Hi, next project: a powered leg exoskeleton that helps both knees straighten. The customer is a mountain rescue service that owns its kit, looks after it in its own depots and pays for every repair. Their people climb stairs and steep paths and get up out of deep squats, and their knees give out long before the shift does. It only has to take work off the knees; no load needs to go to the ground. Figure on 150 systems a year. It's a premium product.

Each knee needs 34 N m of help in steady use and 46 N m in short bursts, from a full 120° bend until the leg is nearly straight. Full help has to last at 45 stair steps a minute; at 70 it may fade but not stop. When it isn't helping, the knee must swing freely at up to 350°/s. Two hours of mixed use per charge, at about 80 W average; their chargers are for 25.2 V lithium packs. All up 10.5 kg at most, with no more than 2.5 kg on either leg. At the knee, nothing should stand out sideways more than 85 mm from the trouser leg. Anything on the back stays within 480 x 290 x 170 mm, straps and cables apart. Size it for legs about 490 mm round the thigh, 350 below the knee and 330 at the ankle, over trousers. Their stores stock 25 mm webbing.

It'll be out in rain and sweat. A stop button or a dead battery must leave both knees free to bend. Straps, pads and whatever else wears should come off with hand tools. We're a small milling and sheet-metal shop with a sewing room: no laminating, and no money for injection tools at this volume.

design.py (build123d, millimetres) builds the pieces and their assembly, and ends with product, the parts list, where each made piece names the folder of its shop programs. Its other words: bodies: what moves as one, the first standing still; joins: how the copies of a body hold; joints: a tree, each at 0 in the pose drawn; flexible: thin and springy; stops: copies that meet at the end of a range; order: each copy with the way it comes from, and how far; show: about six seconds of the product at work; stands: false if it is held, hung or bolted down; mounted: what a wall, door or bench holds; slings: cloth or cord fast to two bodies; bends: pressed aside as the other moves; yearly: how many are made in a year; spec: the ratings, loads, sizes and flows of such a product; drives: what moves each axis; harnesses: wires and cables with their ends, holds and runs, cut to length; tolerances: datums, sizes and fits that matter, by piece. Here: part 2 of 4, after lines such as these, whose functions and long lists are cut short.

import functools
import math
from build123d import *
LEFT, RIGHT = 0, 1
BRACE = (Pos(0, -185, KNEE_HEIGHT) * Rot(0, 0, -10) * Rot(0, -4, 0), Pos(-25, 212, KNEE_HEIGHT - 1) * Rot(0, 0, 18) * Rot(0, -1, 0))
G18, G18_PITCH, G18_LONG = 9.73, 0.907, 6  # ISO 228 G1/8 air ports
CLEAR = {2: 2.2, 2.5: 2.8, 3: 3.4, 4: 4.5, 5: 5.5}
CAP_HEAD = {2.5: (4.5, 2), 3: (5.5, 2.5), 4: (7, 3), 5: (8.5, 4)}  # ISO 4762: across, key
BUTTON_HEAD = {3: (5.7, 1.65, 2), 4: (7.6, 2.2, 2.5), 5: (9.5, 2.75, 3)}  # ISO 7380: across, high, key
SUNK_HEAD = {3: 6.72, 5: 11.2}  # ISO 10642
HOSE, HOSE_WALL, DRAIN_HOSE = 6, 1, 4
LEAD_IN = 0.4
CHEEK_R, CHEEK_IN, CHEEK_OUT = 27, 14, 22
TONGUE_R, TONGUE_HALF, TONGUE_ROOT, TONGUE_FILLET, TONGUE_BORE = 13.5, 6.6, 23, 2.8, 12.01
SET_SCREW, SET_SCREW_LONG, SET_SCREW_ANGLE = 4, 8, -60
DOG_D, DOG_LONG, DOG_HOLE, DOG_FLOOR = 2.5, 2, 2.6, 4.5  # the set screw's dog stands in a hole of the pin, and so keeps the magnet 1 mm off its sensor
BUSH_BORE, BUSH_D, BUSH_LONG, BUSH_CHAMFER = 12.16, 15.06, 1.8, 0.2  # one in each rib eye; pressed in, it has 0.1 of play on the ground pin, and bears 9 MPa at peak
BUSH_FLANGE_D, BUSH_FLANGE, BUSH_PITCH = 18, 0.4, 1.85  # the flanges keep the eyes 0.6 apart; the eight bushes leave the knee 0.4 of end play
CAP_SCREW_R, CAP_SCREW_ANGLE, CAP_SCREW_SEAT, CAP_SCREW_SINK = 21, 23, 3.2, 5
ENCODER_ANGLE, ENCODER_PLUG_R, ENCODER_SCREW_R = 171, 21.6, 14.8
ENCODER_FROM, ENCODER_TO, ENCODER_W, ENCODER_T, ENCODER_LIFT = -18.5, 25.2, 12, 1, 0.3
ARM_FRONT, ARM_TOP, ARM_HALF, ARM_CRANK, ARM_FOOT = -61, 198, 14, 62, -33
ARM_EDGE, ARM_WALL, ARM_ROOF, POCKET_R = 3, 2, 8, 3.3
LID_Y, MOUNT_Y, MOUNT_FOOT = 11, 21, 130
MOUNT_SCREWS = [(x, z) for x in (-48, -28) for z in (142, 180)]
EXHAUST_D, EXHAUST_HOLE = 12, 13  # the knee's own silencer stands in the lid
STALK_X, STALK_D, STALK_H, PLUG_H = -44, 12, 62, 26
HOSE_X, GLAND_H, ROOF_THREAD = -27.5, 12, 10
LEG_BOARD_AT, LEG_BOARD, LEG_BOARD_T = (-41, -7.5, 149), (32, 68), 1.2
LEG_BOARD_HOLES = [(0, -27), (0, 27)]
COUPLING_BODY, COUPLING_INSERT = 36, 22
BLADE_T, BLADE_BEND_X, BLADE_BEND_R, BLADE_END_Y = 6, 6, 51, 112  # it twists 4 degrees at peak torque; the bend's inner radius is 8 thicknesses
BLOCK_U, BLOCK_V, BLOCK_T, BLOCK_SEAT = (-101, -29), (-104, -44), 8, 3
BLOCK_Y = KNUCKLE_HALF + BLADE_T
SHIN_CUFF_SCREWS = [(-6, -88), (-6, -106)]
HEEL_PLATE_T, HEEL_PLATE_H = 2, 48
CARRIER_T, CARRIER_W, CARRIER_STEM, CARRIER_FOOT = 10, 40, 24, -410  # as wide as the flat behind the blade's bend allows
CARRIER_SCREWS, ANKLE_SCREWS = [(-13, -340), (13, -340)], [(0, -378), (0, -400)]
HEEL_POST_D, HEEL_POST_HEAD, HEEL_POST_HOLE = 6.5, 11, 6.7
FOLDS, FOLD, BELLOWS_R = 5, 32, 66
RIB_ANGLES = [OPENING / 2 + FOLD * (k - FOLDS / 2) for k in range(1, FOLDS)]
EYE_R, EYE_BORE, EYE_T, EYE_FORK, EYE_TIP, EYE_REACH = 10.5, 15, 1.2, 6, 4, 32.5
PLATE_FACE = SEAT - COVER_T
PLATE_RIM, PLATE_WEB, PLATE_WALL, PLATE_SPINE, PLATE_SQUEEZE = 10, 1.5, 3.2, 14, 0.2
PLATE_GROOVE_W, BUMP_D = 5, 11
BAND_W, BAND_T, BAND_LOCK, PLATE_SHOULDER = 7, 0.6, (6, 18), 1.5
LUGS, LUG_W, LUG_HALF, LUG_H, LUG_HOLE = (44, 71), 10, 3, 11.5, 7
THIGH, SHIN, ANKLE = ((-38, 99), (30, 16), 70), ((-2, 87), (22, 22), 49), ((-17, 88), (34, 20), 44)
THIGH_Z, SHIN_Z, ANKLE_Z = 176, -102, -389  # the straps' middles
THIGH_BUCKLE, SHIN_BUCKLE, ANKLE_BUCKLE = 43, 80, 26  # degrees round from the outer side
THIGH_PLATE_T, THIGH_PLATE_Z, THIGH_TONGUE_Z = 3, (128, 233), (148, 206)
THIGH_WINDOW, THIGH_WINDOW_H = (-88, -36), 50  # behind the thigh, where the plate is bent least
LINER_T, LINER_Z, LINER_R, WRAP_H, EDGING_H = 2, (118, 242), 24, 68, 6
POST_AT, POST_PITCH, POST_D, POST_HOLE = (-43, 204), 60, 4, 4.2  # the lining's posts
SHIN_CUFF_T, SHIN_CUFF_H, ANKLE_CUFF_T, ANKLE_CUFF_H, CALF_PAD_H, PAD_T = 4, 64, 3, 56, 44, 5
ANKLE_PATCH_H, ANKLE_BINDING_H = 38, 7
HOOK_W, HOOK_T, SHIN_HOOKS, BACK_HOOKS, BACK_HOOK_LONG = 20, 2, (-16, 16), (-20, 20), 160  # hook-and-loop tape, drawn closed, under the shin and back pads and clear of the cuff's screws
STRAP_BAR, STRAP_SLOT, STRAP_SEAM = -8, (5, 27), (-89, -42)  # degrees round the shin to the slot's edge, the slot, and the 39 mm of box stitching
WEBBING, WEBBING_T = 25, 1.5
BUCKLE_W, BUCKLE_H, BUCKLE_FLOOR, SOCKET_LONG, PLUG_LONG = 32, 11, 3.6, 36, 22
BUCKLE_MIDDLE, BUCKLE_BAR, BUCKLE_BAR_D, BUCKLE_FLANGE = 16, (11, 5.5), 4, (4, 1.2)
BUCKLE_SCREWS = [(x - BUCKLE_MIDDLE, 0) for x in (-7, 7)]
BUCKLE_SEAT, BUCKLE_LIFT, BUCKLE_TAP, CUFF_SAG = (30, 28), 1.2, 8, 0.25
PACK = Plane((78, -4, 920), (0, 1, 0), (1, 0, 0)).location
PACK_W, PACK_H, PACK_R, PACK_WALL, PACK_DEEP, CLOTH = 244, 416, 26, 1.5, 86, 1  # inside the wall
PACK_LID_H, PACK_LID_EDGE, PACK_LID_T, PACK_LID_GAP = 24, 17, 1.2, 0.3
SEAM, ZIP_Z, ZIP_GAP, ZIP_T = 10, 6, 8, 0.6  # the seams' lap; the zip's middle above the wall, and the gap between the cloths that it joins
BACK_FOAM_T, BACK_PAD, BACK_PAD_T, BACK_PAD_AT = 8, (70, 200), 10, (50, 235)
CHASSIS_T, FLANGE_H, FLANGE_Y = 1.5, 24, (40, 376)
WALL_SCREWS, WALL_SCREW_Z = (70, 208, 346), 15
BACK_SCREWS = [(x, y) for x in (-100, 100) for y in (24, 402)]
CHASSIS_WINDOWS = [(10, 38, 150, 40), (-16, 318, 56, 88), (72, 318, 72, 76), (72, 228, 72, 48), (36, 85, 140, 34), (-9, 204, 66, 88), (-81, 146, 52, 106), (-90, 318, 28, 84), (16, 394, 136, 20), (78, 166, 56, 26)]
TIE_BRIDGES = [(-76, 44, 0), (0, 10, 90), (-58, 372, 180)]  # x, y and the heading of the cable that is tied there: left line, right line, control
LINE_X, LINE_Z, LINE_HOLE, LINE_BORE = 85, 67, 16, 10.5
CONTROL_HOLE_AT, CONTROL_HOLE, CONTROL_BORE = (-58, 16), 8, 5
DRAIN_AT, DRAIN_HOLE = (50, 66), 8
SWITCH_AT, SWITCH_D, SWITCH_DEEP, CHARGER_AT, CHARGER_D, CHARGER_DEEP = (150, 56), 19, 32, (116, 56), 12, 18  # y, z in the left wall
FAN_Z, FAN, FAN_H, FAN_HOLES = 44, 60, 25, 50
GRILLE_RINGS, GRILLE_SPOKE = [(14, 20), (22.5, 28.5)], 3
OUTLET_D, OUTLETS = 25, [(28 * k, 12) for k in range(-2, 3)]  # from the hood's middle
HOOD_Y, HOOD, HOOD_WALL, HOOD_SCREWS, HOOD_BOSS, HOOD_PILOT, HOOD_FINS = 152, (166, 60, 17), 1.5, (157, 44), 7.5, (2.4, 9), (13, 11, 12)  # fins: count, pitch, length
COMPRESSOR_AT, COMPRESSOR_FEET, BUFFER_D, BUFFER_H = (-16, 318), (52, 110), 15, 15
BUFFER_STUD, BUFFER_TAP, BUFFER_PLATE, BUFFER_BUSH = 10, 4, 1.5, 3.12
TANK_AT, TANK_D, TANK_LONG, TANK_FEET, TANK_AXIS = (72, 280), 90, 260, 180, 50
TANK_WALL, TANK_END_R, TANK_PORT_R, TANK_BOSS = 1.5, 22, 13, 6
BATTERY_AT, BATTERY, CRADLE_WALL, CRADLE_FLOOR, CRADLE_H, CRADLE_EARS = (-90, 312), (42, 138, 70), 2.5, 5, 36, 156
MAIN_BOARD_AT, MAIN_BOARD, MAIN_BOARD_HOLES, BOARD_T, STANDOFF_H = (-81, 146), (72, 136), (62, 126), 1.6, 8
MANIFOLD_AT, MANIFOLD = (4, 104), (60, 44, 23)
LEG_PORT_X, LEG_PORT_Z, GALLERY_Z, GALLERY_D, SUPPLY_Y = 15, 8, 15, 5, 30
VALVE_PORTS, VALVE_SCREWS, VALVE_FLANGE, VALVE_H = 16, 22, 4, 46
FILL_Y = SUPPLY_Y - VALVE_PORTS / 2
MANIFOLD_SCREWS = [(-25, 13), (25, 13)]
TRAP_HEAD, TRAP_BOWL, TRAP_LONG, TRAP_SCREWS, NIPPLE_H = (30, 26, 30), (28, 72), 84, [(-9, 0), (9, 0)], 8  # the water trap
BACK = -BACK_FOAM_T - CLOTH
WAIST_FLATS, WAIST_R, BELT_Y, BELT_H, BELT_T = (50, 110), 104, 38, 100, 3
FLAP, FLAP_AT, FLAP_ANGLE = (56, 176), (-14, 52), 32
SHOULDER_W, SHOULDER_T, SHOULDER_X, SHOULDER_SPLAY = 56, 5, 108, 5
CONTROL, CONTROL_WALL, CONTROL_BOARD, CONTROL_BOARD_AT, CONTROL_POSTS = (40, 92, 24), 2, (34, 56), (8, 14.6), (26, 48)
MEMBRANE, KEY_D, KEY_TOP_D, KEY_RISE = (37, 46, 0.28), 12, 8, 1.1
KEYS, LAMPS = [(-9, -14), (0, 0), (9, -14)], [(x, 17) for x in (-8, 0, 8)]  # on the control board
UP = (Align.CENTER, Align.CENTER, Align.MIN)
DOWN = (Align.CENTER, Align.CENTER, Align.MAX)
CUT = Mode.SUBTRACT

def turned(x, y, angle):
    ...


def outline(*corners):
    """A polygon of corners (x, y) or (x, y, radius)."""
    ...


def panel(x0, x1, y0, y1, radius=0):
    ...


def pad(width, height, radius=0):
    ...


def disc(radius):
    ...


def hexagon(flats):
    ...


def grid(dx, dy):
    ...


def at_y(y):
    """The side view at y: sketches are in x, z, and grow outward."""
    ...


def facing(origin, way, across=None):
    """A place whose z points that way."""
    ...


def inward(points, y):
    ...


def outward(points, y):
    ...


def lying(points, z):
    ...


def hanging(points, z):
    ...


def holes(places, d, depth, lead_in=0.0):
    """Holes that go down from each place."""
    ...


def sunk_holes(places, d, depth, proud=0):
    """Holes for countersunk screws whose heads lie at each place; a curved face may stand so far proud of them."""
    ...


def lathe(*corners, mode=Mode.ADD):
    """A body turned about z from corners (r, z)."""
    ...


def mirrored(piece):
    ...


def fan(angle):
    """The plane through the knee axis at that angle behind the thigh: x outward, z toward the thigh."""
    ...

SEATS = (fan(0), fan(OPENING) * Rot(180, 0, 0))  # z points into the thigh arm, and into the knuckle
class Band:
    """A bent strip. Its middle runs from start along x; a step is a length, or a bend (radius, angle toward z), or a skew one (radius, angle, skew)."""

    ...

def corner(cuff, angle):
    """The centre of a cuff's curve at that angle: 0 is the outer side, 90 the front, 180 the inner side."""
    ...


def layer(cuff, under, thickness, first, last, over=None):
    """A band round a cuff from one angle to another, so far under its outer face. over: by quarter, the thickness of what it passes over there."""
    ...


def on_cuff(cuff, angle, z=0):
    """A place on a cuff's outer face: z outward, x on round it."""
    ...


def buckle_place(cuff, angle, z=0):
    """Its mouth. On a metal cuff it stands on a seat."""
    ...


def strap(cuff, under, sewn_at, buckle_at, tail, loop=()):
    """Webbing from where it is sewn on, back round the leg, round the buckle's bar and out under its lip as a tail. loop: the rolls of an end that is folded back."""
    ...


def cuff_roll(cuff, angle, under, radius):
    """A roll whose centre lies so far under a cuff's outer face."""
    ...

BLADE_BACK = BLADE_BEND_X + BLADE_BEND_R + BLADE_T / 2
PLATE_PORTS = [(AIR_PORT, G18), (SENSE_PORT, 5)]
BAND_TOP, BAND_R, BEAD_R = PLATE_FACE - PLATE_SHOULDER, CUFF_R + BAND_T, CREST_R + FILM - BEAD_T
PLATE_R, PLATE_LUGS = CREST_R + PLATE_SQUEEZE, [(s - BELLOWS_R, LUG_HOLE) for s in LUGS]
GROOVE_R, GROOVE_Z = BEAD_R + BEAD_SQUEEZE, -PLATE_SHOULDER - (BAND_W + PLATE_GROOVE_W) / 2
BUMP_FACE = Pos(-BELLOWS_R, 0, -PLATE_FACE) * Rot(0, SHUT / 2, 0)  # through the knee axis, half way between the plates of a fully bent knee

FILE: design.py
def end_plate(ports):
    """As in an air spring, a bump stop stands on each plate inside the bellows. The two meet at full flexion, before any fold is pinched."""
    r = PLATE_R
    with BuildPart() as plate:
        Cylinder(r, PLATE_RIM, align=DOWN)
        chamfer(plate.faces().sort_by(Axis.Z)[0].edges(), LEAD_IN)
        Cylinder(BUMP_D / 2, BELLOWS_R, align=DOWN)
        split(bisect_by=Plane(BUMP_FACE))
        Cylinder(BAND_R, PLATE_SHOULDER, align=DOWN)  # cuff and clamp stop on it
        lathe((r, GROOVE_Z), (GROOVE_R, GROOVE_Z), (GROOVE_R, GROOVE_Z + PLATE_GROOVE_W), (r, GROOVE_Z + PLATE_GROOVE_W), mode=CUT)  # for the bladder's bead
        with BuildSketch():
            Circle(r - PLATE_WALL)
            Rectangle(2 * r, PLATE_SPINE if ports else 2 * LUG_HALF + 2, mode=CUT)
            fillet(vertices(), POCKET_R)
        extrude(amount=PLATE_WEB - PLATE_RIM, mode=CUT)
        for x, _ in PLATE_LUGS:
            extrude(Pos(x, 0) * pad(LUG_W, 2 * LUG_HALF, 1), LUG_H)
        holes(inward(PLATE_LUGS, LUG_HALF), CLEAR[4], 2 * LUG_HALF)
        for s, d in ports:
            holes([Pos(s - BELLOWS_R, 0, 0)], d, PLATE_RIM)
    return plate.part


def make_port_plate():
    return end_plate(PLATE_PORTS)


def make_end_plate():
    return end_plate([])


# ---------------------------------------------------------------- cuffs and straps

THIGH_PLATE = layer(THIGH, 0, THIGH_PLATE_T, -100, 60)
THIGH_LINER = layer(THIGH, THIGH_PLATE_T, LINER_T, -114, 30)
THIGH_PAD = layer(THIGH, THIGH_PLATE_T + LINER_T, PAD_T, -114, 27)
LINER_EDGING, INSIDE_EDGING = layer(THIGH, THIGH_PLATE_T - WEBBING_T, WEBBING_T, -114, 30), layer(THIGH, 0, 3 * WEBBING_T, -109, 25)
THIGH_WRAP = layer(THIGH, THIGH_PLATE_T, LINER_T, 30, 246)
SHIN_CUFF = layer(SHIN, 0, SHIN_CUFF_T, -18, 130)
SHIN_PAD = layer(SHIN, SHIN_CUFF_T, PAD_T, -19, 140)
SHIN_HOOK, HOOK_ROOM = layer(SHIN, SHIN_CUFF_T, HOOK_T, 5, 112), layer(SHIN, SHIN_CUFF_T - 1, HOOK_T + 1, 5, 112)
CALF_PAD = layer(SHIN, 0, PAD_T, 190, 310, over={3: WEBBING_T})
ANKLE_CUFF = layer(ANKLE, 0, ANKLE_CUFF_T, -240, 112)
ANKLE_PAD = layer(ANKLE, ANKLE_CUFF_T, PAD_T, -236, 108, over=dict.fromkeys((-2, -1), HEEL_PLATE_T))
INNER_BINDING, OUTER_BINDING = layer(ANKLE, -CLOTH, CLOTH, -228, -96), layer(ANKLE, -CLOTH, CLOTH, -84, 100)
ANKLE_PATCH = layer(ANKLE, -WEBBING_T - CLOTH, CLOTH, 152, 208)
HEEL_PLATE = layer(ANKLE, ANKLE_CUFF_T, HEEL_PLATE_T, -150, -30)
BUCKLES = [buckle_place(THIGH, THIGH_BUCKLE, THIGH_Z), buckle_place(SHIN, SHIN_BUCKLE, SHIN_Z), buckle_place(ANKLE, ANKLE_BUCKLE, ANKLE_Z)]
THIGH_BUCKLE_SCREWS, SHIN_BUCKLE_SCREWS = [[buckle * p for p in hanging(BUCKLE_SCREWS, -BUCKLE_LIFT - t)] for buckle, t in zip(BUCKLES, (THIGH_PLATE_T, SHIN_CUFF_T + CUFF_SAG))]
SHIN_SCREWS, CUFF_PROUD = inward(SHIN_CUFF_SCREWS, BLOCK_Y + BLOCK_T + SHIN_CUFF_T), 2
LINER_MIDDLE, LINER_H = sum(LINER_Z) / 2, LINER_Z[1] - LINER_Z[0]
POSTS = outward([POST_AT], MOUNT_Y) + [on_cuff(THIGH, 270, LINER_MIDDLE + way * POST_PITCH / 2) * Pos(-THIGH[1][1] / 2, 0) for way in (-1, 1)]
ROLLED_END = (5, -300)
# The shin strap passes through a slot of its cuff, round the bar that this leaves, and is box stitched to itself clear of the metal
SHIN_LOOP = [(*corner(SHIN, STRAP_BAR), SHIN[2] - WEBBING_T / 2 - 0.1), cuff_roll(SHIN, STRAP_SEAM[1], 10.8, 10), cuff_roll(SHIN, STRAP_BAR, SHIN_CUFF_T / 2 - 0.04, -(SHIN_CUFF_T + WEBBING_T) / 2)]
SHIN_SLOT = on_cuff(SHIN, STRAP_BAR) * Pos(STRAP_SLOT[0] / 2, 0)
THIGH_STRAP = strap(THIGH, THIGH_PLATE_T, 259, THIGH_BUCKLE, [12, (50, 28), 18, (4, -160, 52), 60, ROLLED_END])
SHIN_STRAP = strap(SHIN, 0, STRAP_SEAM[0], SHIN_BUCKLE, [36, (3, -150, 42), 34, ROLLED_END], SHIN_LOOP)
ANKLE_STRAP = strap(ANKLE, 0, 205, ANKLE_BUCKLE, [14, (40, 35), 24, (6, -300)])


def rounded_strip(band, height, radius):
    with BuildPart() as strip:
        add(band.strip(-height / 2, height / 2))
        band.round_ends(-height / 2, height / 2, radius)
    return strip.part


def clear_screws(places, d):
    """Holes through a cuff's layers, square to its outer face."""
    holes([p * Pos(0, 0, 1) for p in places], d, 14)


@functools.cache
def make_left_thigh_plate():
    band, (foot, top), (tongue_foot, tongue_top) = THIGH_PLATE, THIGH_PLATE_Z, THIGH_TONGUE_Z
    root = band.marks[-2]
    with BuildPart() as plate:
        add(band.strip(foot, top))
        # shoulders that fall to the buckle's tongue
        band.punch(root + 22, outline((-16, top + 1), (-16, top), (-4, top, 14), (8, tongue_top, 12), (50, tongue_top), (50, top + 1)), 30)
        band.punch(root + 12, outline((-16, foot - 1), (-16, foot), (-6, foot, 12), (7, tongue_foot, 12), (60, tongue_foot), (60, foot - 1)), 35)
        band.round_ends(foot, top, 18, ends=[0])
        with Locations((0, 0, LINER_MIDDLE)):
            add(rounded_strip(layer(THIGH, -1, THIGH_PLATE_T + 2, *THIGH_WINDOW), THIGH_WINDOW_H, 16), mode=CUT)
        band.round_ends(tongue_foot, tongue_top, 13, ends=[1])
        clear_screws(outward(MOUNT_SCREWS, MOUNT_Y), CLEAR[5])
        clear_screws(POSTS, POST_HOLE)
        sunk_holes(THIGH_BUCKLE_SCREWS, 3, THIGH_PLATE_T, CUFF_PROUD)
    return plate.part


def make_right_thigh_plate():
    return mirrored(make_left_thigh_plate())


def thigh_layer(band, height, post_hole):
    """The same for both legs: it has its holes either way up. The plate's screws pass through it, heads and all."""
    with BuildPart() as piece:
        add(rounded_strip(band, height, LINER_R))
        for points, d in ((MOUNT_SCREWS, 11), ([POST_AT], post_hole)):
            clear_screws(outward({(x, way * (z - LINER_MIDDLE)) for x, z in points for way in (-1, 1)}, MOUNT_Y), d)
        clear_screws([Pos(0, 0, -LINER_MIDDLE) * p for p in POSTS[1:]], post_hole)
    return piece.part


def make_thigh_liner():
    return thigh_layer(THIGH_LINER, LINER_H, POST_HOLE + 0.3)


def make_thigh_pad():
    return thigh_layer(THIGH_PAD, LINER_H - 6, 11)


@functools.cache
def make_left_liner_edging():
    """It binds the upper edge of the left liner and, turned over, the lower edge of the right one."""
    with BuildPart() as edging:
        add(rounded_strip(LINER_EDGING, LINER_H, LINER_R))
        add(rounded_strip(INSIDE_EDGING, LINER_H - 2 * EDGING_H, LINER_R - EDGING_H), mode=CUT)
        split(bisect_by=Plane.XY.offset(LINER_MIDDLE - THIGH_TONGUE_Z[0] + 1))
    return edging.part


def make_right_liner_edging():
    return mirrored(make_left_liner_edging())


def make_thigh_wrap():
    with BuildPart() as wrap:
        add(THIGH_WRAP.strip(-WRAP_H / 2, WRAP_H / 2))
        clear_screws([buckle_place(THIGH, THIGH_BUCKLE) * p for p in lying(BUCKLE_SCREWS, 0)], 8)
    return wrap.part


@functools.cache
def make_left_shin_cuff():  # 130 MPa at the saddle's tip at peak torque
    with BuildPart() as cuff:
        with Locations((0, 0, SHIN_Z)):
            add(rounded_strip(SHIN_CUFF, SHIN_CUFF_H, 22))
        sunk_holes(SHIN_SCREWS, 5, SHIN_CUFF_T)
        sunk_holes(SHIN_BUCKLE_SCREWS, 3, SHIN_CUFF_T, CUFF_PROUD)
        extrude(Pos(0, 0, SHIN_Z) * SHIN_SLOT * pad(*STRAP_SLOT, 1), 2 * SHIN_CUFF_T, both=True, mode=CUT)
    return cuff.part


def make_right_shin_cuff():
    return mirrored(make_left_shin_cuff())


def make_shin_pad():
    with BuildPart() as cushion:
        add(rounded_strip(SHIN_PAD, SHIN_CUFF_H + 6, 25))
        for z in SHIN_HOOKS:  # the foam gives way to the hook tape
            add(HOOK_ROOM.strip(z - HOOK_W / 2, z + HOOK_W / 2), mode=CUT)
        extrude(SHIN_SLOT * panel(-30, STRAP_SLOT[0] / 2, -STRAP_SLOT[1] / 2, STRAP_SLOT[1] / 2, 2), -20, mode=CUT)  # a notch for the strap's loop
    return cushion.part


def make_shin_hook():
    return SHIN_HOOK.strip(-HOOK_W / 2, HOOK_W / 2)


def make_calf_pad():
    return rounded_strip(CALF_PAD, CALF_PAD_H, 10)


def ankle_layer(band, height, d):
    with BuildPart() as piece:
        add(rounded_strip(band, height, 10))
        clear_screws([facing((BLADE_BACK - BLADE_T - CARRIER_T, ANKLE[0][1], z - ANKLE_Z), (1, 0, 0)) for _, z in ANKLE_SCREWS], d)
    return piece.part


def make_heel_plate():  # it lies inside the cuff and traps it on the carrier, so that push and pull both bear on its whole face
    return ankle_layer(HEEL_PLATE, HEEL_PLATE_H, HEEL_POST_HOLE)


def make_ankle_cuff():
    return ankle_layer(ANKLE_CUFF, ANKLE_CUFF_H, HEEL_POST_HOLE)


def make_ankle_pad():
    return ankle_layer(ANKLE_PAD, ANKLE_CUFF_H - 4, HEEL_POST_HEAD + 1)


def make_inner_ankle_binding():
    return INNER_BINDING.strip(-ANKLE_BINDING_H / 2, ANKLE_BINDING_H / 2)


def make_outer_ankle_binding():
    return OUTER_BINDING.strip(-ANKLE_BINDING_H / 2, ANKLE_BINDING_H / 2)


def make_ankle_patch():  # it covers the strap's sewn end
    return ANKLE_PATCH.strip(-ANKLE_PATCH_H / 2, ANKLE_PATCH_H / 2)


def make_left_thigh_strap():
    return THIGH_STRAP.strip(-WEBBING / 2, WEBBING / 2)


def make_right_thigh_strap():
    return mirrored(make_left_thigh_strap())


def make_left_shin_strap():
    return SHIN_STRAP.strip(-WEBBING / 2, WEBBING / 2)


def make_right_shin_strap():
    return mirrored(make_left_shin_strap())


def make_ankle_strap():
    return ANKLE_STRAP.strip(-WEBBING / 2, WEBBING / 2)


def buckle_seat(cuff, angle):
    """It gives the socket's flat base a bed on the cuff's curve"""
    middle, (dx, dy), r = cuff
    with BuildPart() as seat:
        extrude(Pos(-BUCKLE_MIDDLE, 0) * pad(*BUCKLE_SEAT, 3), -BUCKLE_H)
        extrude(buckle_place(cuff, angle).inverse() * Pos(*middle) * pad(dx + 2 * r, dy + 2 * r, r), BUCKLE_W, both=True, mode=CUT)
        holes(lying(BUCKLE_SCREWS, 0), CLEAR[3], BUCKLE_H)
    return seat.part


def make_thigh_buckle_seat():
    return buckle_seat(THIGH, THIGH_BUCKLE)


def make_shin_buckle_seat():
    return buckle_seat(SHIN, SHIN_BUCKLE)


def buckle_socket(sewn):
    half = BUCKLE_W / 2
    with BuildPart() as socket:
        extrude(outline((0, -half), (0, half), (-SOCKET_LONG, half, 10), (-SOCKET_LONG, -half, 10)), BUCKLE_H)
        fillet([e for e in socket.faces().sort_by(Axis.Z)[-1].edges() if e.center().X < -1], 1.5)
        extrude(Pos(0, 0, BUCKLE_FLOOR) * panel(-27, 0, 2 - half, half - 2), 5.4, mode=CUT)
        for way in (-1, 1):  # bays where fingers reach the prongs
            extrude(Pos(-17, way * half, BUCKLE_FLOOR) * pad(15, 11, 4), BUCKLE_H, mode=CUT)
        if sewn:  # through a thin flange
            rim, t = BUCKLE_FLANGE
            extrude(outline((0, -half - rim), (0, half + rim), (-SOCKET_LONG - rim, half + rim, 10 + rim), (-SOCKET_LONG - rim, -half - rim, 10 + rim)), t)
        else:  # a boss with two brass nuts moulded in
            extrude(panel(-28, -5, -4, 4), BUCKLE_H - 1)
            holes(hanging(BUCKLE_SCREWS, 0), 3, BUCKLE_TAP)
    return socket.part


def make_buckle_plug():
    half, slot = BUCKLE_W / 2, WEBBING + 1.5
    with BuildPart() as plug:
        extrude(Pos(0, 0, 2.5) * outline((0, -half), (PLUG_LONG, -half, 3), (PLUG_LONG, half, 3), (0, half)), BUCKLE_H - 2.5)
        extrude(Plane.XZ * outline((5, 0), (PLUG_LONG + 1, 0), (PLUG_LONG + 1, 7.5), (17.5, 7.5), (17.5, 12), (5, 12)), slot / 2, both=True, mode=CUT)
        with Locations((BUCKLE_BAR[0], 0, BUCKLE_BAR[1])):
            Cylinder(BUCKLE_BAR_D / 2, slot, rotation=(90, 0, 0))
        for way in (-1, 1):
            extrude(Pos(0, 0, BUCKLE_FLOOR + 0.2) * outline(*[(x, way * y) for x, y in ((0, 11), (0, 13.8), (-9.6, 13.8), (-9.6, 16), (-17, 15.6), (-25, 10), (-25, 8), (-15, 11))]), 5)
        extrude(Pos(0, 0, BUCKLE_FLOOR + 0.2) * panel(-4.5, 0, -2, 2), 5)
    return plug.part




def about(middle, points):
    return [(middle[0] + x, middle[1] + y) for x, y in points]


BUFFER_POINTS = about(COMPRESSOR_AT, grid(*COMPRESSOR_FEET))
TANK_POINTS = about(TANK_AT, [(0, -TANK_FEET / 2), (0, TANK_FEET / 2)])
CRADLE_POINTS = about(BATTERY_AT, [(0, -CRADLE_EARS / 2), (0, CRADLE_EARS / 2)])
BOARD_POINTS = about(MAIN_BOARD_AT, grid(*MAIN_BOARD_HOLES))
TRAP_AT = (MANIFOLD_AT[0] + (MANIFOLD[0] + TRAP_HEAD[0]) / 2 + NIPPLE_H, MANIFOLD_AT[1] + SUPPLY_Y)
UNIT_POINTS = BUFFER_POINTS + TANK_POINTS + about(MANIFOLD_AT, MANIFOLD_SCREWS) + about(TRAP_AT, TRAP_SCREWS)
CLINCH_HOLE = 5.4
CHASSIS_BEND = 1.5 * CHASSIS_T
FLANGE_FLAT = FLANGE_H - 2 * CHASSIS_T
CHASSIS = Band(CHASSIS_T, Plane(((CHASSIS_T - PACK_W) / 2, 0, FLANGE_H), (0, 0, -1), (1, 0, 0)).location, [FLANGE_FLAT, (CHASSIS_BEND, 90), PACK_W - 4 * CHASSIS_T, (CHASSIS_BEND, 90), FLANGE_FLAT])


def wall_screws(off):
    return [facing((way * (PACK_W / 2 + off), y, WALL_SCREW_Z), (way, 0, 0)) for way in (-1, 1) for y in WALL_SCREWS]


def under_pack(points, off):
    return [facing((x, -off, z), (0, -1, 0)) for x, z in points]


def make_chassis():
    with BuildPart() as chassis:
        add(CHASSIS.strip(*FLANGE_Y))
        extrude(Pos(0, PACK_H / 2) * pad(PACK_W - 10, PACK_H - 4, PACK_R - 4), CHASSIS_T)
        for x, y, w, h in CHASSIS_WINDOWS:
            extrude(Pos(x, y) * pad(w, h, 8), CHASSIS_T, mode=CUT)
        with BuildSketch():
            with Locations(*[Pos(x, y) * Rot(0, 0, heading) for x, y, heading in TIE_BRIDGES]), GridLocations(7, 0, 2, 1):
                SlotOverall(8, 3, rotation=90)
        extrude(amount=CHASSIS_T, mode=CUT)
        holes(lying(UNIT_POINTS, CHASSIS_T), CLEAR[4], CHASSIS_T)
        holes(lying(BOARD_POINTS, CHASSIS_T), CLEAR[3], CHASSIS_T)
        holes(lying(CRADLE_POINTS + BACK_SCREWS, CHASSIS_T) + wall_screws(0), CLINCH_HOLE, CHASSIS_T)
    return chassis.part


def pack_ring(off, thickness):
    """A band round the pack's sides, closed at the top."""
    x, r = PACK_W / 2 - PACK_R, PACK_R + off + thickness / 2
    top = PACK_H - PACK_R
    return Band.round(thickness, [(0.05, top + r, 0), (x, top, r), (x, PACK_R, r), (-x, PACK_R, r), (-x, top, r), (-0.05, top + r, 0)])


WALL, GUSSET = pack_ring(0, PACK_WALL), pack_ring(PACK_WALL, CLOTH)
SKIN = PACK_WALL + CLOTH
FAN_POINTS = about((0, FAN_Z), grid(FAN_HOLES, FAN_HOLES))
LINE_POINTS = [(-LINE_X, LINE_Z), (LINE_X, LINE_Z)]
CONTROL_EXIT = facing((CONTROL_HOLE_AT[0], PACK_H + SKIN, CONTROL_HOLE_AT[1]), (0, 1, 0))
DRAIN_EXIT = under_pack([DRAIN_AT], SKIN)[0]
SWITCH, CHARGER = [facing((-PACK_W / 2 - SKIN, *at), (-1, 0, 0)) for at in (SWITCH_AT, CHARGER_AT)]


def pack_side(band, low, high, intake):
    with BuildPart() as side:
        add(band.strip(low, high))
        holes(wall_screws(SKIN) + under_pack(FAN_POINTS, SKIN), CLEAR[4], SKIN)
        holes(under_pack(LINE_POINTS, SKIN), LINE_HOLE, SKIN)
        for place, d in ((CONTROL_EXIT, CONTROL_HOLE), (DRAIN_EXIT, DRAIN_HOLE), (SWITCH, SWITCH_D + 0.4), (CHARGER, CHARGER_D + 0.4)):
            holes([place], d, SKIN)
        extrude(at_y(0) * Pos(0, FAN_Z) * intake, SKIN, mode=CUT)
    return side.part


def make_pack_wall():
    with BuildSketch() as grille:
        for inner, outer in GRILLE_RINGS[::-1]:
            Circle(outer)
            Circle(inner, mode=CUT)
        for angle in (45, 135):
            Rectangle(FAN, GRILLE_SPOKE, rotation=angle, mode=CUT)
    return pack_side(WALL, 0, PACK_DEEP - PACK_LID_GAP, grille.sketch)


def make_pack_gusset():
    return pack_side(GUSSET, CLOTH - BACK_FOAM_T, PACK_DEEP + ZIP_Z - ZIP_GAP / 2, disc(GRILLE_RINGS[-1][1]))


def pack_outline(off):
    return pad(PACK_W + 2 * off, PACK_H + 2 * off, PACK_R + off)


def dome(off):
    """The lid's form, so far outside the inside of the wall."""
    with BuildPart() as form:
        extrude(pack_outline(off), PACK_LID_H + off, taper=4)
        fillet(form.faces().sort_by(Axis.Z)[-1].edges(), PACK_LID_EDGE + off)
    return form.part


LID_INSIDE = PACK_WALL - PACK_LID_T - 0.1
ON_LID = Pos(0, HOOD_Y, PACK_LID_H + SKIN)
LID_HOLES = [([ON_LID * p for p in lying(points, 0)], d) for points, d in ((OUTLETS, OUTLET_D), (grid(*HOOD_SCREWS), CLEAR[3]))]


def make_lid_shell():
    with BuildPart() as shell:
        add(dome(LID_INSIDE + PACK_LID_T))
        add(dome(LID_INSIDE), mode=CUT)
        for places, d in LID_HOLES:
            holes(places, d, SKIN)
    return shell.part


def make_lid_cloth():
    with BuildPart() as cloth:
        add(dome(SKIN))
        add(dome(PACK_WALL), mode=CUT)
        split(bisect_by=Plane.XY.offset(ZIP_Z + ZIP_GAP / 2))
        for places, d in LID_HOLES:
            holes(places, d, SKIN)
    return cloth.part


def make_rain_hood():  # it is bedded in sealant on the lid's coated cloth
    (w, long, high), wall, (fins, pitch, fin_long) = HOOD, HOOD_WALL, HOOD_FINS
    with BuildPart() as hood:
        extrude(outline((-w / 2, -long / 2), (w / 2, -long / 2), (w / 2, long / 2, 7), (-w / 2, long / 2, 7)), high)
        chamfer([edge for edge in hood.faces().sort_by(Axis.Z)[-1].edges() if edge.center().Y > 1 - long / 2], 1)
        extrude(panel(wall - w / 2, w / 2 - wall, -long, long / 2 - wall, 7 - wall), high - wall, mode=CUT)
        with Locations((0, (fin_long - long) / 2)), GridLocations(pitch, 0, fins, 1):  # they keep fingers out of its mouth
            Box(wall, fin_long, high - wall, align=UP)
        with Locations(*grid(*HOOD_SCREWS)):
            Cylinder(HOOD_BOSS / 2, high - wall, align=UP)
        holes(hanging(grid(*HOOD_SCREWS), 0), *HOOD_PILOT)
    return hood.part


def make_bag_zip():
    with BuildPart() as tape:
        extrude(Pos(0, 0, ZIP_Z) * pack_outline(SKIN + ZIP_T), -ZIP_GAP / 2 - SEAM)
        extrude(Pos(0, 0, ZIP_Z) * pack_outline(SKIN + 1.5), -2.5)  # teeth
        extrude(pack_outline(SKIN), 2 * SEAM, both=True, mode=CUT)
        extrude(facing((30, PACK_H / 2 + SKIN + 1.5, ZIP_Z), (0, 1, 0)) * pad(28, 9, 3), 3)  # slider
    return tape.part


def make_lid_zip():
    with BuildPart() as tape:
        add(dome(SKIN + ZIP_T))
        extrude(pack_outline(SKIN + 1.2), ZIP_Z + 2.5)  # teeth
        add(dome(SKIN), mode=CUT)
        split(bisect_by=Plane.XY.offset(ZIP_Z))
        split(bisect_by=Plane.XY.offset(ZIP_Z + ZIP_GAP / 2 + SEAM), keep=Keep.BOTTOM)
    return tape.part


def back_form(off):
    """What the back panel is turned up round, so far outside the gusset. It lies with the wearer's side up."""
    with BuildPart() as form:
        extrude(Pos(0, PACK_H / 2) * pack_outline(SKIN + off), SEAM + CLOTH + off)
        fillet(form.faces().sort_by(Axis.Z)[-1].edges(), CLOTH + off)
    return form.part


BACK_PANEL_H = SEAM + 2 * CLOTH


def make_back_panel():
    with BuildPart() as back:
        add(back_form(CLOTH))
        add(back_form(0), mode=CUT)
        holes(lying(BACK_SCREWS, BACK_PANEL_H), CLEAR[4], CLOTH)
    return back.part


def make_back_foam():
    with BuildPart() as foam:
        extrude(Pos(0, PACK_H / 2) * pack_outline(PACK_WALL - 0.2), BACK_FOAM_T)
        holes(lying(BACK_SCREWS + UNIT_POINTS + BOARD_POINTS + CRADLE_POINTS, BACK_FOAM_T), 10, BACK_FOAM_T)
        holes(lying(TIE_BRIDGES, BACK_FOAM_T), 12, BACK_FOAM_T)
    return foam.part


def make_back_hook():
    with BuildPart() as hook:
        extrude(pad(HOOK_W, BACK_HOOK_LONG), HOOK_T)
    return hook.part


def make_back_pad():
    with BuildPart() as cushion:
        extrude(pad(*BACK_PAD, 22), BACK_PAD_T)
        for x in BACK_HOOKS:
            extrude(Pos(x, 0) * pad(HOOK_W, BACK_HOOK_LONG), HOOK_T, mode=CUT)
    return cushion.part


WAIST = ((0, 0), WAIST_FLATS, WAIST_R)
WAIST_FRONT = -WAIST_FLATS[0] / 2 - WAIST_R
WAIST_PLACE = Plane((0, BELT_Y, BACK + WAIST_FRONT), (0, 0, 1), (0, 1, 0)).location
BELT = Band.round(BELT_T, [(WAIST_FRONT + 1.5 * BELT_T, -45, 0), (corner(WAIST, 90)[0] + BELT_T, corner(WAIST, 90)[1], WAIST_R - BELT_T / 2),
                           *[(*corner(WAIST, a), WAIST_R - BELT_T / 2) for a in (180, 270, 0)], (WAIST_FRONT + BELT_T / 2, 45, 0)])  # its ends lap on hook and loop
BINDING, BINDING_W = layer(WAIST, -CLOTH, CLOTH, -70, 89), 15


def make_waist_belt():
    return rounded_strip(BELT, BELT_H, 15)


def make_belt_binding():
    return BINDING.strip(-BINDING_W / 2, BINDING_W / 2)


def make_belt_tail():
    with BuildPart() as tail:
        extrude(panel(-FLAP[0] / 2, FLAP[0] / 2, -FLAP[1], 0, 3), 2)
    return tail.part


SHOULDER = Band(SHOULDER_T, Plane((0, 350, BACK - SHOULDER_T / 2), (0, 1, 0), (0, 0, -1)).location, [40, (100, 180), 160])

SHOULDER_END = SHOULDER.at(SHOULDER.length) * Rot(180, 0, 0) * Pos(0, 0, SHOULDER_T / 2)  # x down the chest, z forward
SHOULDERS = [Pos(way * SHOULDER_X, 0, 0) * Rot(0, 0, way * SHOULDER_SPLAY) for way in (-1, 1)]
SHOULDER_BAR = (SHOULDER_END * Pos(BUCKLE_BAR[0], 0, BUCKLE_BAR[1])).position
SHOULDER_WEB = Band.round(WEBBING_T, [(92, BACK - WEBBING_T / 2, 0), (126, BACK - WEBBING_T / 2 - 10, 10), (190, SHOULDER_BAR.Z + 36, -30), (SHOULDER_BAR.Y, SHOULDER_BAR.Z, (BUCKLE_BAR_D + WEBBING_T) / 2)], None, 165, [12, (20, -15), 70])


def make_shoulder_strap():
    with BuildPart() as shoulder:
        add(rounded_strip(SHOULDER, SHOULDER_W, 10))
        holes([ON_SHOULDER * p for p in lying(CONTROL_CORNERS, 0)], 5, SHOULDER_T)  # for the control's screw heads, on either side
    return shoulder.part


def make_shoulder_webbing():
    return SHOULDER_WEB.strip(-WEBBING / 2, WEBBING / 2)


BATTERY_STRAP_W, STRAP_CHANNEL = 20, 2
CRADLE_ROOM = (BATTERY[0] + 0.6, BATTERY[1] + 0.6)
STRAP_ROLLS = [(BATTERY[0] / 2 - 3, CRADLE_FLOOR + BATTERY[2] - 3, 3), *((CRADLE_ROOM[0] / 2 + CRADLE_WALL - 2, z, 2) for z in (CRADLE_H, STRAP_CHANNEL + 2))]
STRAP_TOP = CRADLE_FLOOR + BATTERY[2] + WEBBING_T / 2
STRAP_WAY, STRAP_LAP = [(way * x, z, r + WEBBING_T / 2) for way in (1, -1) for x, z, r in STRAP_ROLLS[::way]], 32  # its ends lap on hook and loop
BATTERY_STRAP = Band.round(WEBBING_T, [(-STRAP_LAP / 2, STRAP_TOP, 0), *STRAP_WAY[:-1], *((x, z + WEBBING_T, r) for x, z, r in STRAP_WAY[-1:]), (STRAP_LAP / 2, STRAP_TOP + WEBBING_T, 0)])


def make_battery_cradle():
    w, long = CRADLE_ROOM
    with BuildPart() as cradle:
        extrude(pad(w + 2 * CRADLE_WALL, long + 2 * CRADLE_WALL, 3), CRADLE_H)
        extrude(pad(16, CRADLE_EARS + 14, 5), CRADLE_FLOOR)
        extrude(Pos(0, 0, CRADLE_FLOOR) * pad(w, long, 0.5), CRADLE_H, mode=CUT)
        with BuildSketch(Plane.XZ):  # the strap passes under the floor, and draws the battery down on it
            add(panel(-w, w, 0, CRADLE_FLOOR))
            add(panel(-w / 2 - CRADLE_WALL, w / 2 + CRADLE_WALL, STRAP_CHANNEL, CRADLE_H, 2), mode=CUT)
        extrude(amount=BATTERY_STRAP_W / 2 + 0.5, both=True, mode=CUT)
        for way in (-1, 1):
            extrude(Pos(0, way * 0.28 * long) * pad(w - 14, 0.32 * long, 5), CRADLE_FLOOR, mode=CUT)
        holes(lying([(0, -CRADLE_EARS / 2), (0, CRADLE_EARS / 2)], CRADLE_FLOOR), CLEAR[4], CRADLE_FLOOR)
    return cradle.part


def make_battery_strap():
    return BATTERY_STRAP.strip(-BATTERY_STRAP_W / 2, BATTERY_STRAP_W / 2)


# Manifold: the supply gallery runs across, over one gallery for each leg; each fill valve bridges the two.
# A leg's gallery runs right through, from its hose to its own relief valve
LEG_PORTS = [facing((way * LEG_PORT_X, 0, LEG_PORT_Z), (0, -1, 0)) for way in (-1, 1)]
RELIEF_PORTS = [facing((way * LEG_PORT_X, MANIFOLD[1], LEG_PORT_Z), (0, 1, 0)) for way in (-1, 1)]
GAUGE_PORT, TANK_PORT = [facing((way * MANIFOLD[0] / 2, SUPPLY_Y, GALLERY_Z), (way, 0, 0)) for way in (-1, 1)]
AIR_PORTS, PORT_DEEP, GAUGE_DEEP, VALVE_TAP, MANIFOLD_TAP = [*LEG_PORTS, *RELIEF_PORTS, TANK_PORT], 9.5, 9, 9.5, 10
GALLERIES = [(LEG_PORTS + RELIEF_PORTS, MANIFOLD[1] / 2 + 3), ([TANK_PORT], MANIFOLD[0] - GAUGE_DEEP)]
FILL_POINTS = [(way * LEG_PORT_X, FILL_Y) for way in (-1, 1)]
VALVE_DRILLINGS, VALVE_BORE = [(SUPPLY_Y - VALVE_PORTS, LEG_PORT_Z), (SUPPLY_Y, GALLERY_Z)], 4
VALVE_SCREW_POINTS = [(x + way * VALVE_SCREWS / 2, y) for x, y in FILL_POINTS for way in (-1, 1)]


def make_manifold():
    top = MANIFOLD[2]
    with BuildPart() as block:
        Box(*MANIFOLD, align=(Align.CENTER, Align.MIN, Align.MIN))
        holes(AIR_PORTS, G18, PORT_DEEP)
        holes([GAUGE_PORT], 5, GAUGE_DEEP)
        for ports, depth in GALLERIES:
            holes(ports, GALLERY_D, depth)
        for y, z in VALVE_DRILLINGS:
            holes(lying([(-LEG_PORT_X, y), (LEG_PORT_X, y)], top), VALVE_BORE, top - z)
        holes(lying(VALVE_SCREW_POINTS, top), 3, VALVE_TAP)
        holes(hanging(MANIFOLD_SCREWS, 0), 4, MANIFOLD_TAP)
    return block.part


ON_SHOULDER = SHOULDER_END * Pos(-100, 0, 0) * Rot(0, 0, 90)
CONTROL_PLACE = SHOULDERS[LEFT] * ON_SHOULDER
CONTROL_CORNERS = grid(CONTROL[0] - 9, CONTROL[1] - 9)
CONTROL_BOARD_POINTS = about((0, CONTROL_BOARD_AT[0]), grid(*CONTROL_POSTS))
STOP_BUTTON_Y, STOP_BUTTON_DEEP, CONTROL_CABLE_Z = -32, 17, 9


def make_control_case():
    (w, long, high), (board_y, board_z) = CONTROL, CONTROL_BOARD_AT
    with BuildPart() as case:
        extrude(Pos(0, 0, CONTROL_WALL) * pad(w, long, 5), high - CONTROL_WALL)
        chamfer(case.faces().sort_by(Axis.Z)[-1].edges(), 1)
        extrude(pad(w - 2 * CONTROL_WALL, long - 2 * CONTROL_WALL, 3), high - CONTROL_WALL, mode=CUT)
        for points, z in ((CONTROL_CORNERS, CONTROL_WALL), (CONTROL_BOARD_POINTS, board_z + BOARD_T)):
            with Locations(*lying(points, z)):
                Cylinder(3, high - 1.5 - z, align=UP)
            holes(hanging(points, z), 1.8, 5.8)
        holes(lying(about((0, board_y), KEYS), high), KEY_D, CONTROL_WALL)
        holes(lying(about((0, board_y), LAMPS), high), 3, CONTROL_WALL)
        holes([Pos(0, STOP_BUTTON_Y, high)], 12.4, CONTROL_WALL)
        holes([facing((0, long / 2, CONTROL_CABLE_Z), (0, 1, 0))], 8, CONTROL_WALL)
    return case.part


def make_control_back():
    with BuildPart() as back:
        extrude(pad(CONTROL[0] + 12, CONTROL[1] + 8, 8), CONTROL_WALL)
        with GridLocations(CONTROL[0] + 6, 10, 2, 9):  # for the stitches
            Cylinder(1, CONTROL_WALL, align=UP, mode=CUT)
        holes(lying(CONTROL_CORNERS, CONTROL_WALL), 2.5, CONTROL_WALL)
    return back.part


def key_form(base):
    """A plate that ends at z = 0, with a raised pillow for each key."""
    with BuildPart() as form:
        extrude(base, -1)
        with Locations(*KEYS):
            Cone(KEY_D / 2, KEY_TOP_D / 2, KEY_RISE, align=UP)
    return form.part


def make_key_membrane():
    form = key_form(pad(*MEMBRANE[:2]))
    with BuildPart() as membrane:
        add(Pos(0, 0, MEMBRANE[2]) * form)
        add(form, mode=CUT)
    return membrane.part


# ---------------------------------------------------------------- boards

ENCODER_HOLES = [(-ENCODER_SCREW_R, 0), (ENCODER_SCREW_R, 0)]
BOARD_CORNER = 2


def bare_board(shape, thickness, points, d):
    with BuildPart() as board:
        extrude(shape, thickness)
        holes(lying(points, thickness), d, thickness)
    return board.part


def make_encoder_board():
    return bare_board(panel(ENCODER_FROM, ENCODER_TO, -ENCODER_W / 2, ENCODER_W / 2, BOARD_CORNER), ENCODER_T, ENCODER_HOLES, 2.2)


def make_leg_board():
    return bare_board(pad(*LEG_BOARD, BOARD_CORNER), LEG_BOARD_T, LEG_BOARD_HOLES, 2.2)


def make_main_board():
    return bare_board(pad(*MAIN_BOARD, BOARD_CORNER), BOARD_T, grid(*MAIN_BOARD_HOLES), 3.2)


def make_control_board():
    return bare_board(pad(*CONTROL_BOARD, BOARD_CORNER), BOARD_T, grid(*CONTROL_POSTS), 2.7)


# ---------------------------------------------------------------- bought parts


def screw(d, long, head, key):
    """head: corners (r, z) from its top rim down to the shank."""
    with BuildPart() as part:
        lathe((0, head[0][1]), *head, (d / 2, 0.12 * d - long), (0.38 * d, -long), (0, -long))
        extrude(Pos(0, 0, head[0][1]) * hexagon(key), -0.4 * d, mode=CUT)
    return part.part


def cap_screw(d, long):
    across, key = CAP_HEAD[d]
    return screw(d, long, [(across / 2 - 0.1 * d, d), (across / 2, 0.9 * d), (across / 2, 0), (d / 2, 0)], key)


def button_screw(d, long):
    across, high, key = BUTTON_HEAD[d]
    return screw(d, long, [(0.62 * key, high), (0.45 * across, 0.4 * high), (across / 2, 0.15 * high), (across / 2, 0), (d / 2, 0)], key)


def sunk_screw(d, long):
    return screw(d, long, [(SUNK_HEAD[d] / 2, 0), (d / 2, (d - SUNK_HEAD[d]) / 2)], BUTTON_HEAD[d][2])


def make_set_screw():
    with BuildPart() as part:
        add(screw(SET_SCREW, SET_SCREW_LONG - DOG_LONG, [(SET_SCREW / 2, 0)], 2))
        add(ring(0, DOG_D, DOG_LONG, -SET_SCREW_LONG))
    return part.part


def pan_screw(d, long):
    return screw(d, long, [(0.6 * d, 0.8 * d), (0.95 * d, 0.4 * d), (0.95 * d, 0), (d / 2, 0)], 0.6 * d)


def ring(bore, d, high, z=0):
    with BuildPart() as part:
        lathe((bore / 2, z), (d / 2, z), (d / 2, z + high), (bore / 2, z + high))
    return part.part


def dowel(d, long):
    with BuildPart() as part:
        Cylinder(d / 2, long, align=UP)
        chamfer(part.edges().filter_by(GeomType.CIRCLE), 0.1 * d)
    return part.part


def nut(d, flats, high):
    with BuildPart() as part:
        extrude(hexagon(flats), high)
        holes([Pos(0, 0, high)], d, high)
    return part.part


def make_lock_nut():
    with BuildPart() as part:
        add(nut(4, 7, 3.2))
        add(ring(4, 6.4, 1.8, 3.2))
    return part.part


POST_LONG, HEEL_POST_LONG = THIGH_PLATE_T + LINER_T, CARRIER_T + ANKLE_CUFF_T + HEEL_PLATE_T


def sleeve_nut(bore, d, head, long):
    with BuildPart() as post:
        lathe((0, -long), (bore / 2, -long), (bore / 2, -0.1), (d / 2, -0.1), (d / 2, -long), (head / 2, -long), (head / 2, -long - 1.2, 1), (0, -long - 1.2))
    return post.part


def make_clinch_nut():
    with BuildPart() as part:
        lathe((2, -0.9), (CLINCH_HOLE / 2, -0.9), (CLINCH_HOLE / 2, 0), (3.95, 0), (3.95, 2), (2, 2))
    return part.part


def grommet(hole, bore, wall):
    rim = 0.65 * hole
    with BuildPart() as part:
        lathe((bore / 2, 2), (rim, 2, 1), (rim, 0), (hole / 2, 0), (hole / 2, -wall), (rim, -wall), (rim, -wall - 2, 1), (bore / 2, -wall - 2))
    return part.part


def port_unit(thread, long, flats, d, high, bore=4.0):
    """What screws into an air port: thread, hexagon and a round body."""
    with BuildPart() as unit:
        lathe((0, high), (d / 2, high, 0.8), (d / 2, 5), (thread / 2, 5), (thread / 2, -long), (bore / 2, -long), (bore / 2, 4), (0, 4))
        extrude(hexagon(flats), 5)
    return unit.part


FITTING_H, CHECK_VALVE_H, SENSOR_H = 19, 32, 15
VENT_W, VENT_BODY_H, VENT_H, VENT_REACH, VENT_BORE = 18, 21, 42, 21, 6
VENT_AXIS = -HOSE_X - PLATE_FACE
VENT_SOCKET = facing((VENT_W / 2 + 3, 0, 29), (1, 0, 0))
EXHAUST_LONG, EXHAUST_TAP = 4.5, 5
KNEE_EXHAUSTS = inward([(0, VENT_AXIS)], VENT_W / 2) + outward([(0, VENT_AXIS)], -VENT_W / 2)  # the one toward the lid takes the silencer, the other a plug


def push_in(high):
    with BuildPart() as fitting:
        add(port_unit(G18, G18_LONG, 13, 11.8, high - 2.5))
        add(ring(HOSE, 10, 2.5, high - 2.5))
        holes([Pos(0, 0, high)], HOSE + 0.2, high - 3)
    return fitting.part


def make_vent_valve():
    """A banjo valve on the bellows' port, drawn shut. Line and bellows are always open to each other through it; only its coil meters the way to the exhaust."""
    mouth = facing((VENT_REACH, 0, VENT_AXIS), (1, 0, 0))
    with BuildPart() as valve:
        add(port_unit(G18, G18_LONG, 13, 12.8, VENT_BODY_H, VENT_BORE))
        extrude(Pos(0, 0, 5) * pad(VENT_W, VENT_W, 1.4), VENT_BODY_H - 5)
        lathe((0, VENT_BODY_H), (VENT_W / 2 - 0.1, VENT_BODY_H), (VENT_W / 2 - 0.1, VENT_H, 1.5), (0, VENT_H))  # coil
        extrude(VENT_SOCKET * pad(6, 4.5), -5)
        with Locations(mouth):
            Cylinder(6, VENT_REACH, align=DOWN)
        holes([Pos(0, 0, VENT_AXIS)], VENT_BORE - 0.2, VENT_AXIS)
        holes([mouth], HOSE, VENT_REACH + 1)
        holes(KNEE_EXHAUSTS, G18, EXHAUST_TAP)
    return valve.part


def make_knee_silencer():
    top, stud = ARM_HALF - VENT_W / 2, -EXHAUST_LONG
    with BuildPart() as silencer:
        lathe((0, top), (EXHAUST_D / 2, top, 0.8), (EXHAUST_D / 2, 0), (G18 / 2, 0), (G18 / 2, stud), (3.2, stud), (3.2, top - 2), (0, top - 2))
    return silencer.part


def make_hose_gland():
    with BuildPart() as gland:
        lathe((HOSE / 2 + 0.05, -6), (ROOF_THREAD / 2, -6), (ROOF_THREAD / 2, 4), (4.2, 4), (4.2, 7), (5.2, 7), (5.2, GLAND_H, 1), (HOSE / 2 + 0.05, GLAND_H))
        add(nut(8, 11, 3))
    return gland.part


def make_leg_socket():
    with BuildPart() as socket:
        lathe((0, -ARM_ROOF), (ROOF_THREAD / 2, -ARM_ROOF), (ROOF_THREAD / 2, 0), (STALK_D / 2 + 0.5, 0), (STALK_D / 2 + 0.5, 4), (STALK_D / 2 - 0.5, 6), (STALK_D / 2, 40), (STALK_D / 2, STALK_H), (4, STALK_H), (4, STALK_H - 10), (0, STALK_H - 10))
    return socket.part


def make_leg_plug():
    with BuildPart() as plug:
        lathe((0, -10), (4, -10), (4, 0), (7, 0, 1), (7, 8, 1), (5.2, 9), (3.6, PLUG_H), (0, PLUG_H))
    return plug.part


def make_coupling_body():
    with BuildPart() as body:
        lathe((3, 0), (4, 0), (4, 11), (6, 11), (7.5, 17), (7.5, 29), (6, COUPLING_BODY), (3, COUPLING_BODY))
        extrude(facing((-6, 0, 24), (-1, 0, 0)) * pad(10, 10, 2), 5.5)  # thumb latch
    return body.part


def make_coupling_insert():
    with BuildPart() as insert:
        lathe((2, -12), (3, -12), (3, 0), (5.8, 0), (5.8, 11), (4, 11), (4, COUPLING_INSERT), (3, COUPLING_INSERT), (3, 6), (2, 6))
    return insert.part


def make_fill_valve():
    with BuildPart() as valve:
        extrude(pad(VALVE_SCREWS + 7, VALVE_PORTS + 7, 3), VALVE_FLANGE)
        extrude(pad(15, VALVE_PORTS + 7, 2), 16)
        Cylinder(7.4, VALVE_H, align=UP)
        holes(lying([(-VALVE_SCREWS / 2, 0), (VALVE_SCREWS / 2, 0)], VALVE_FLANGE), CLEAR[3], VALVE_FLANGE)
        holes(hanging([(0, -VALVE_PORTS / 2), (0, VALVE_PORTS / 2)], 0), VALVE_BORE, 8)
    return valve.part


COMPRESSOR_OUTLET, COMPRESSOR_INLET = facing((10, -80, 56), (0, -1, 0)), facing((8, -80, 20), (0, -1, 0))
TANK_INLET, TANK_OUTLET, TANK_SAFETY = TANK_MOUTHS = outward(about((0, TANK_AXIS), [turned(0, TANK_PORT_R, angle) for angle in (0, 120, 240)]), -TANK_LONG / 2 - TANK_BOSS)


def make_compressor():
    with BuildPart() as pump:
        with Locations((0, 0, 29)):
            Cylinder(26, 70, rotation=(90, 0, 0))  # motor
        for y in (-COMPRESSOR_FEET[1] / 2, COMPRESSOR_FEET[1] / 2):
            extrude(Pos(0, y) * pad(64, 50, 6), 46)  # crank case
            extrude(Pos(0, y, 46) * pad(62, 50, 10), 20)  # cylinder head
            with Locations((0, y, 66)), GridLocations(7, 0, 6, 1):
                Box(2.5, 40, 6, align=UP)
        with Locations((-18, 0, 58), (18, 0, 58)):
            Cylinder(4, 70, rotation=(90, 0, 0))  # pipes between the heads
        holes([COMPRESSOR_OUTLET, COMPRESSOR_INLET], G18, 8)
        holes(hanging(grid(*COMPRESSOR_FEET), 0), 4, BUFFER_STUD + 2)
    return pump.part


def make_buffer_stud():
    rim = BUFFER_D / 2 - 0.3
    with BuildPart() as plate:
        lathe((0, BUFFER_PLATE), (rim, BUFFER_PLATE), (rim, 0), (2, 0), (2, 0.5 - BUFFER_STUD), (1.5, -BUFFER_STUD), (0, -BUFFER_STUD))
    return plate.part


def make_buffer_rubber():
    with BuildPart() as rubber:
        add(ring(0, BUFFER_D, BUFFER_H - 2 * BUFFER_PLATE, BUFFER_PLATE))
        holes([Pos(0, 0, BUFFER_H)], 2 * BUFFER_BUSH + 0.04, BUFFER_TAP + 1.02)
    return rubber.part


def make_buffer_nut():
    rim, under, floor = BUFFER_D / 2 - 0.3, BUFFER_H - BUFFER_PLATE, BUFFER_H - BUFFER_TAP
    with BuildPart() as plate:
        lathe((0, floor), (2, floor), (2, BUFFER_H), (rim, BUFFER_H), (rim, under), (BUFFER_BUSH, under), (BUFFER_BUSH, floor - 1), (0, floor - 1))
    return plate.part


def tank_form(under):
    with BuildPart() as form:
        with Locations((0, 0, TANK_AXIS)):
            Cylinder(TANK_D / 2 - under, TANK_LONG - 2 * under, rotation=(90, 0, 0))
        fillet(form.edges().filter_by(GeomType.CIRCLE), TANK_END_R - under)
    return form.part


def make_reservoir():
    feet = [(0, -TANK_FEET / 2), (0, TANK_FEET / 2)]
    with BuildPart() as tank:
        add(tank_form(0))
        add(tank_form(TANK_WALL), mode=CUT)
        with Locations(*lying(feet, 0)):
            Cylinder(7, 10, align=UP)
        with Locations(*TANK_MOUTHS):
            Cylinder(8.5, 8, align=DOWN)
        holes(TANK_MOUTHS, G18, 12)
        holes(hanging(feet, 0), 4, 8)
    return tank.part


TRAP_PORTS = [facing((way * TRAP_HEAD[0] / 2, 0, GALLERY_Z), (way, 0, 0)) for way in (-1, 1)]
TRAP_INLET, TRAP_AXIS = TRAP_PORTS[1], facing((0, 0, GALLERY_Z), (0, -1, 0))


def make_water_trap():
    """It hangs upright under the reservoir, whose outlet is its lowest point: all that condenses there ends in this bowl, and a float lets it out."""
    d, long = TRAP_BOWL
    with BuildPart() as trap:
        extrude(pad(*TRAP_HEAD[:2], 2), TRAP_HEAD[2])
        bowl = outline((0, 0), (d / 2, 0), (d / 2, long, 7), (4.5, long), (4.5, TRAP_LONG), (0, TRAP_LONG))
        revolve(TRAP_AXIS * (Plane.XZ * bowl), Axis.Z.located(TRAP_AXIS))
        holes(TRAP_PORTS, G18, 8)
        holes([TRAP_INLET], GALLERY_D, TRAP_HEAD[0])
        holes([TRAP_AXIS * Pos(0, 0, TRAP_LONG)], DRAIN_HOSE + 0.2, 11)
        holes(hanging(TRAP_SCREWS, 0), 4, 8)
    return trap.part


def make_nipple():
    with BuildPart() as nipple:
        add(nut(GALLERY_D, 13, NIPPLE_H))
        add(ring(GALLERY_D, G18, NIPPLE_H + 2 * G18_LONG, -G18_LONG))
    return nipple.part


def make_battery():
    with BuildPart() as battery:
        Box(*BATTERY, align=UP)
        fillet(battery.edges(), 3)
    return battery.part


def panel_button(d, deep):
    r = d / 2
    with BuildPart() as button:
        lathe((0, 3), (r - 1.5, 3, 0.8), (r - 1.5, 1.5), (r + 1.5, 1.5, 0.8), (r + 1.5, 0), (r, 0), (r, -10), (r - 1, -10), (r - 1, -deep), (0, -deep))
    return button.part


def make_charge_socket():
    with BuildPart() as socket:
        add(panel_button(CHARGER_D, CHARGER_DEEP))
        add(ring(2.5, 5.7, 10, -7), mode=CUT)
    return socket.part


def make_fan():
    with BuildPart() as blower:
        extrude(pad(FAN, FAN, 4), FAN_H)
        holes([Pos(0, 0, FAN_H)], FAN - 3, FAN_H)
        holes(lying(grid(FAN_HOLES, FAN_HOLES), FAN_H), 4.3, FAN_H)
        with Locations((0, 0, 1)):
            Cylinder(FAN / 4, FAN_H - 1, align=UP)
        with Locations((0, 0, FAN_H - 1)), PolarLocations(0.36 * FAN, 3):
            Box(0.26 * FAN, 3.5, 2)
        with Locations((0, 0, 6.5)), PolarLocations(0.34 * FAN, 7):
            Box(0.21 * FAN, 12, 0.8, rotation=(42, 0, 0))
    return blower.part


# ---------------------------------------------------------------- places


def on(side, place=Location(), flip="y"):
    """A place of the left brace, on either brace. On the right a piece is turned over, so that its own axis flip runs the other way."""
    if side == RIGHT:
        plane = Plane(place)
        origin, x, z = (Vector(v.X, -v.Y, v.Z) for v in (plane.origin, plane.x_dir, plane.z_dir))
        place = Plane(origin, -x if flip == "x" else x, -z if flip == "z" else z).location
    return BRACE[side] * place


def legs(piece, *places, flip="y"):
    return [on(side, place, flip) * piece for side in (LEFT, RIGHT) for place in places]


def pack(piece, *places):
    return [PACK * place * piece for place in places]


CAPS = [at_y(-CHEEK_OUT).location * Rot(0, 0, CAP_SCREW_ANGLE), at_y(CHEEK_OUT).location * Rot(0, 0, CAP_SCREW_ANGLE) * Rot(180, 0, 0)]
BEARINGS = outward([(0, 0)], -CHEEK_IN) + inward([(0, 0)], CHEEK_IN)
PIN = fan(SET_SCREW_ANGLE) * Rot(90, 0, 0)
ENCODER = at_y(-CHEEK_OUT - ENCODER_LIFT - ENCODER_T).location * Rot(0, 0, ENCODER_ANGLE) * Rot(180, 0, 0)
LEG_BOARD_PLACE = facing(LEG_BOARD_AT, (0, 1, 0), (-1, 0, 0))
RIBS = [fan(angle) for angle in RIB_ANGLES]
LANES = [TONGUE_HALF + BUSH_PITCH * (k + 0.5) - BUSH_LONG / 2 for k in range(len(RIBS))]  # side by side on the pin, each flange toward the tongue
BUSHES = [rib * Pos(0, way * y, 0) * Rot(-90 * way, 0, 0) for k, rib in enumerate(RIBS) for way, y in ((-1, LANES[k]), (1, LANES[-1 - k]))]
EYES = [bush * Pos(0, 0, BUSH_FLANGE + EYE_T / 2) for bush in BUSHES]
PLATES = [seat * Pos(0, 0, PLATE_FACE) for seat in SEATS]
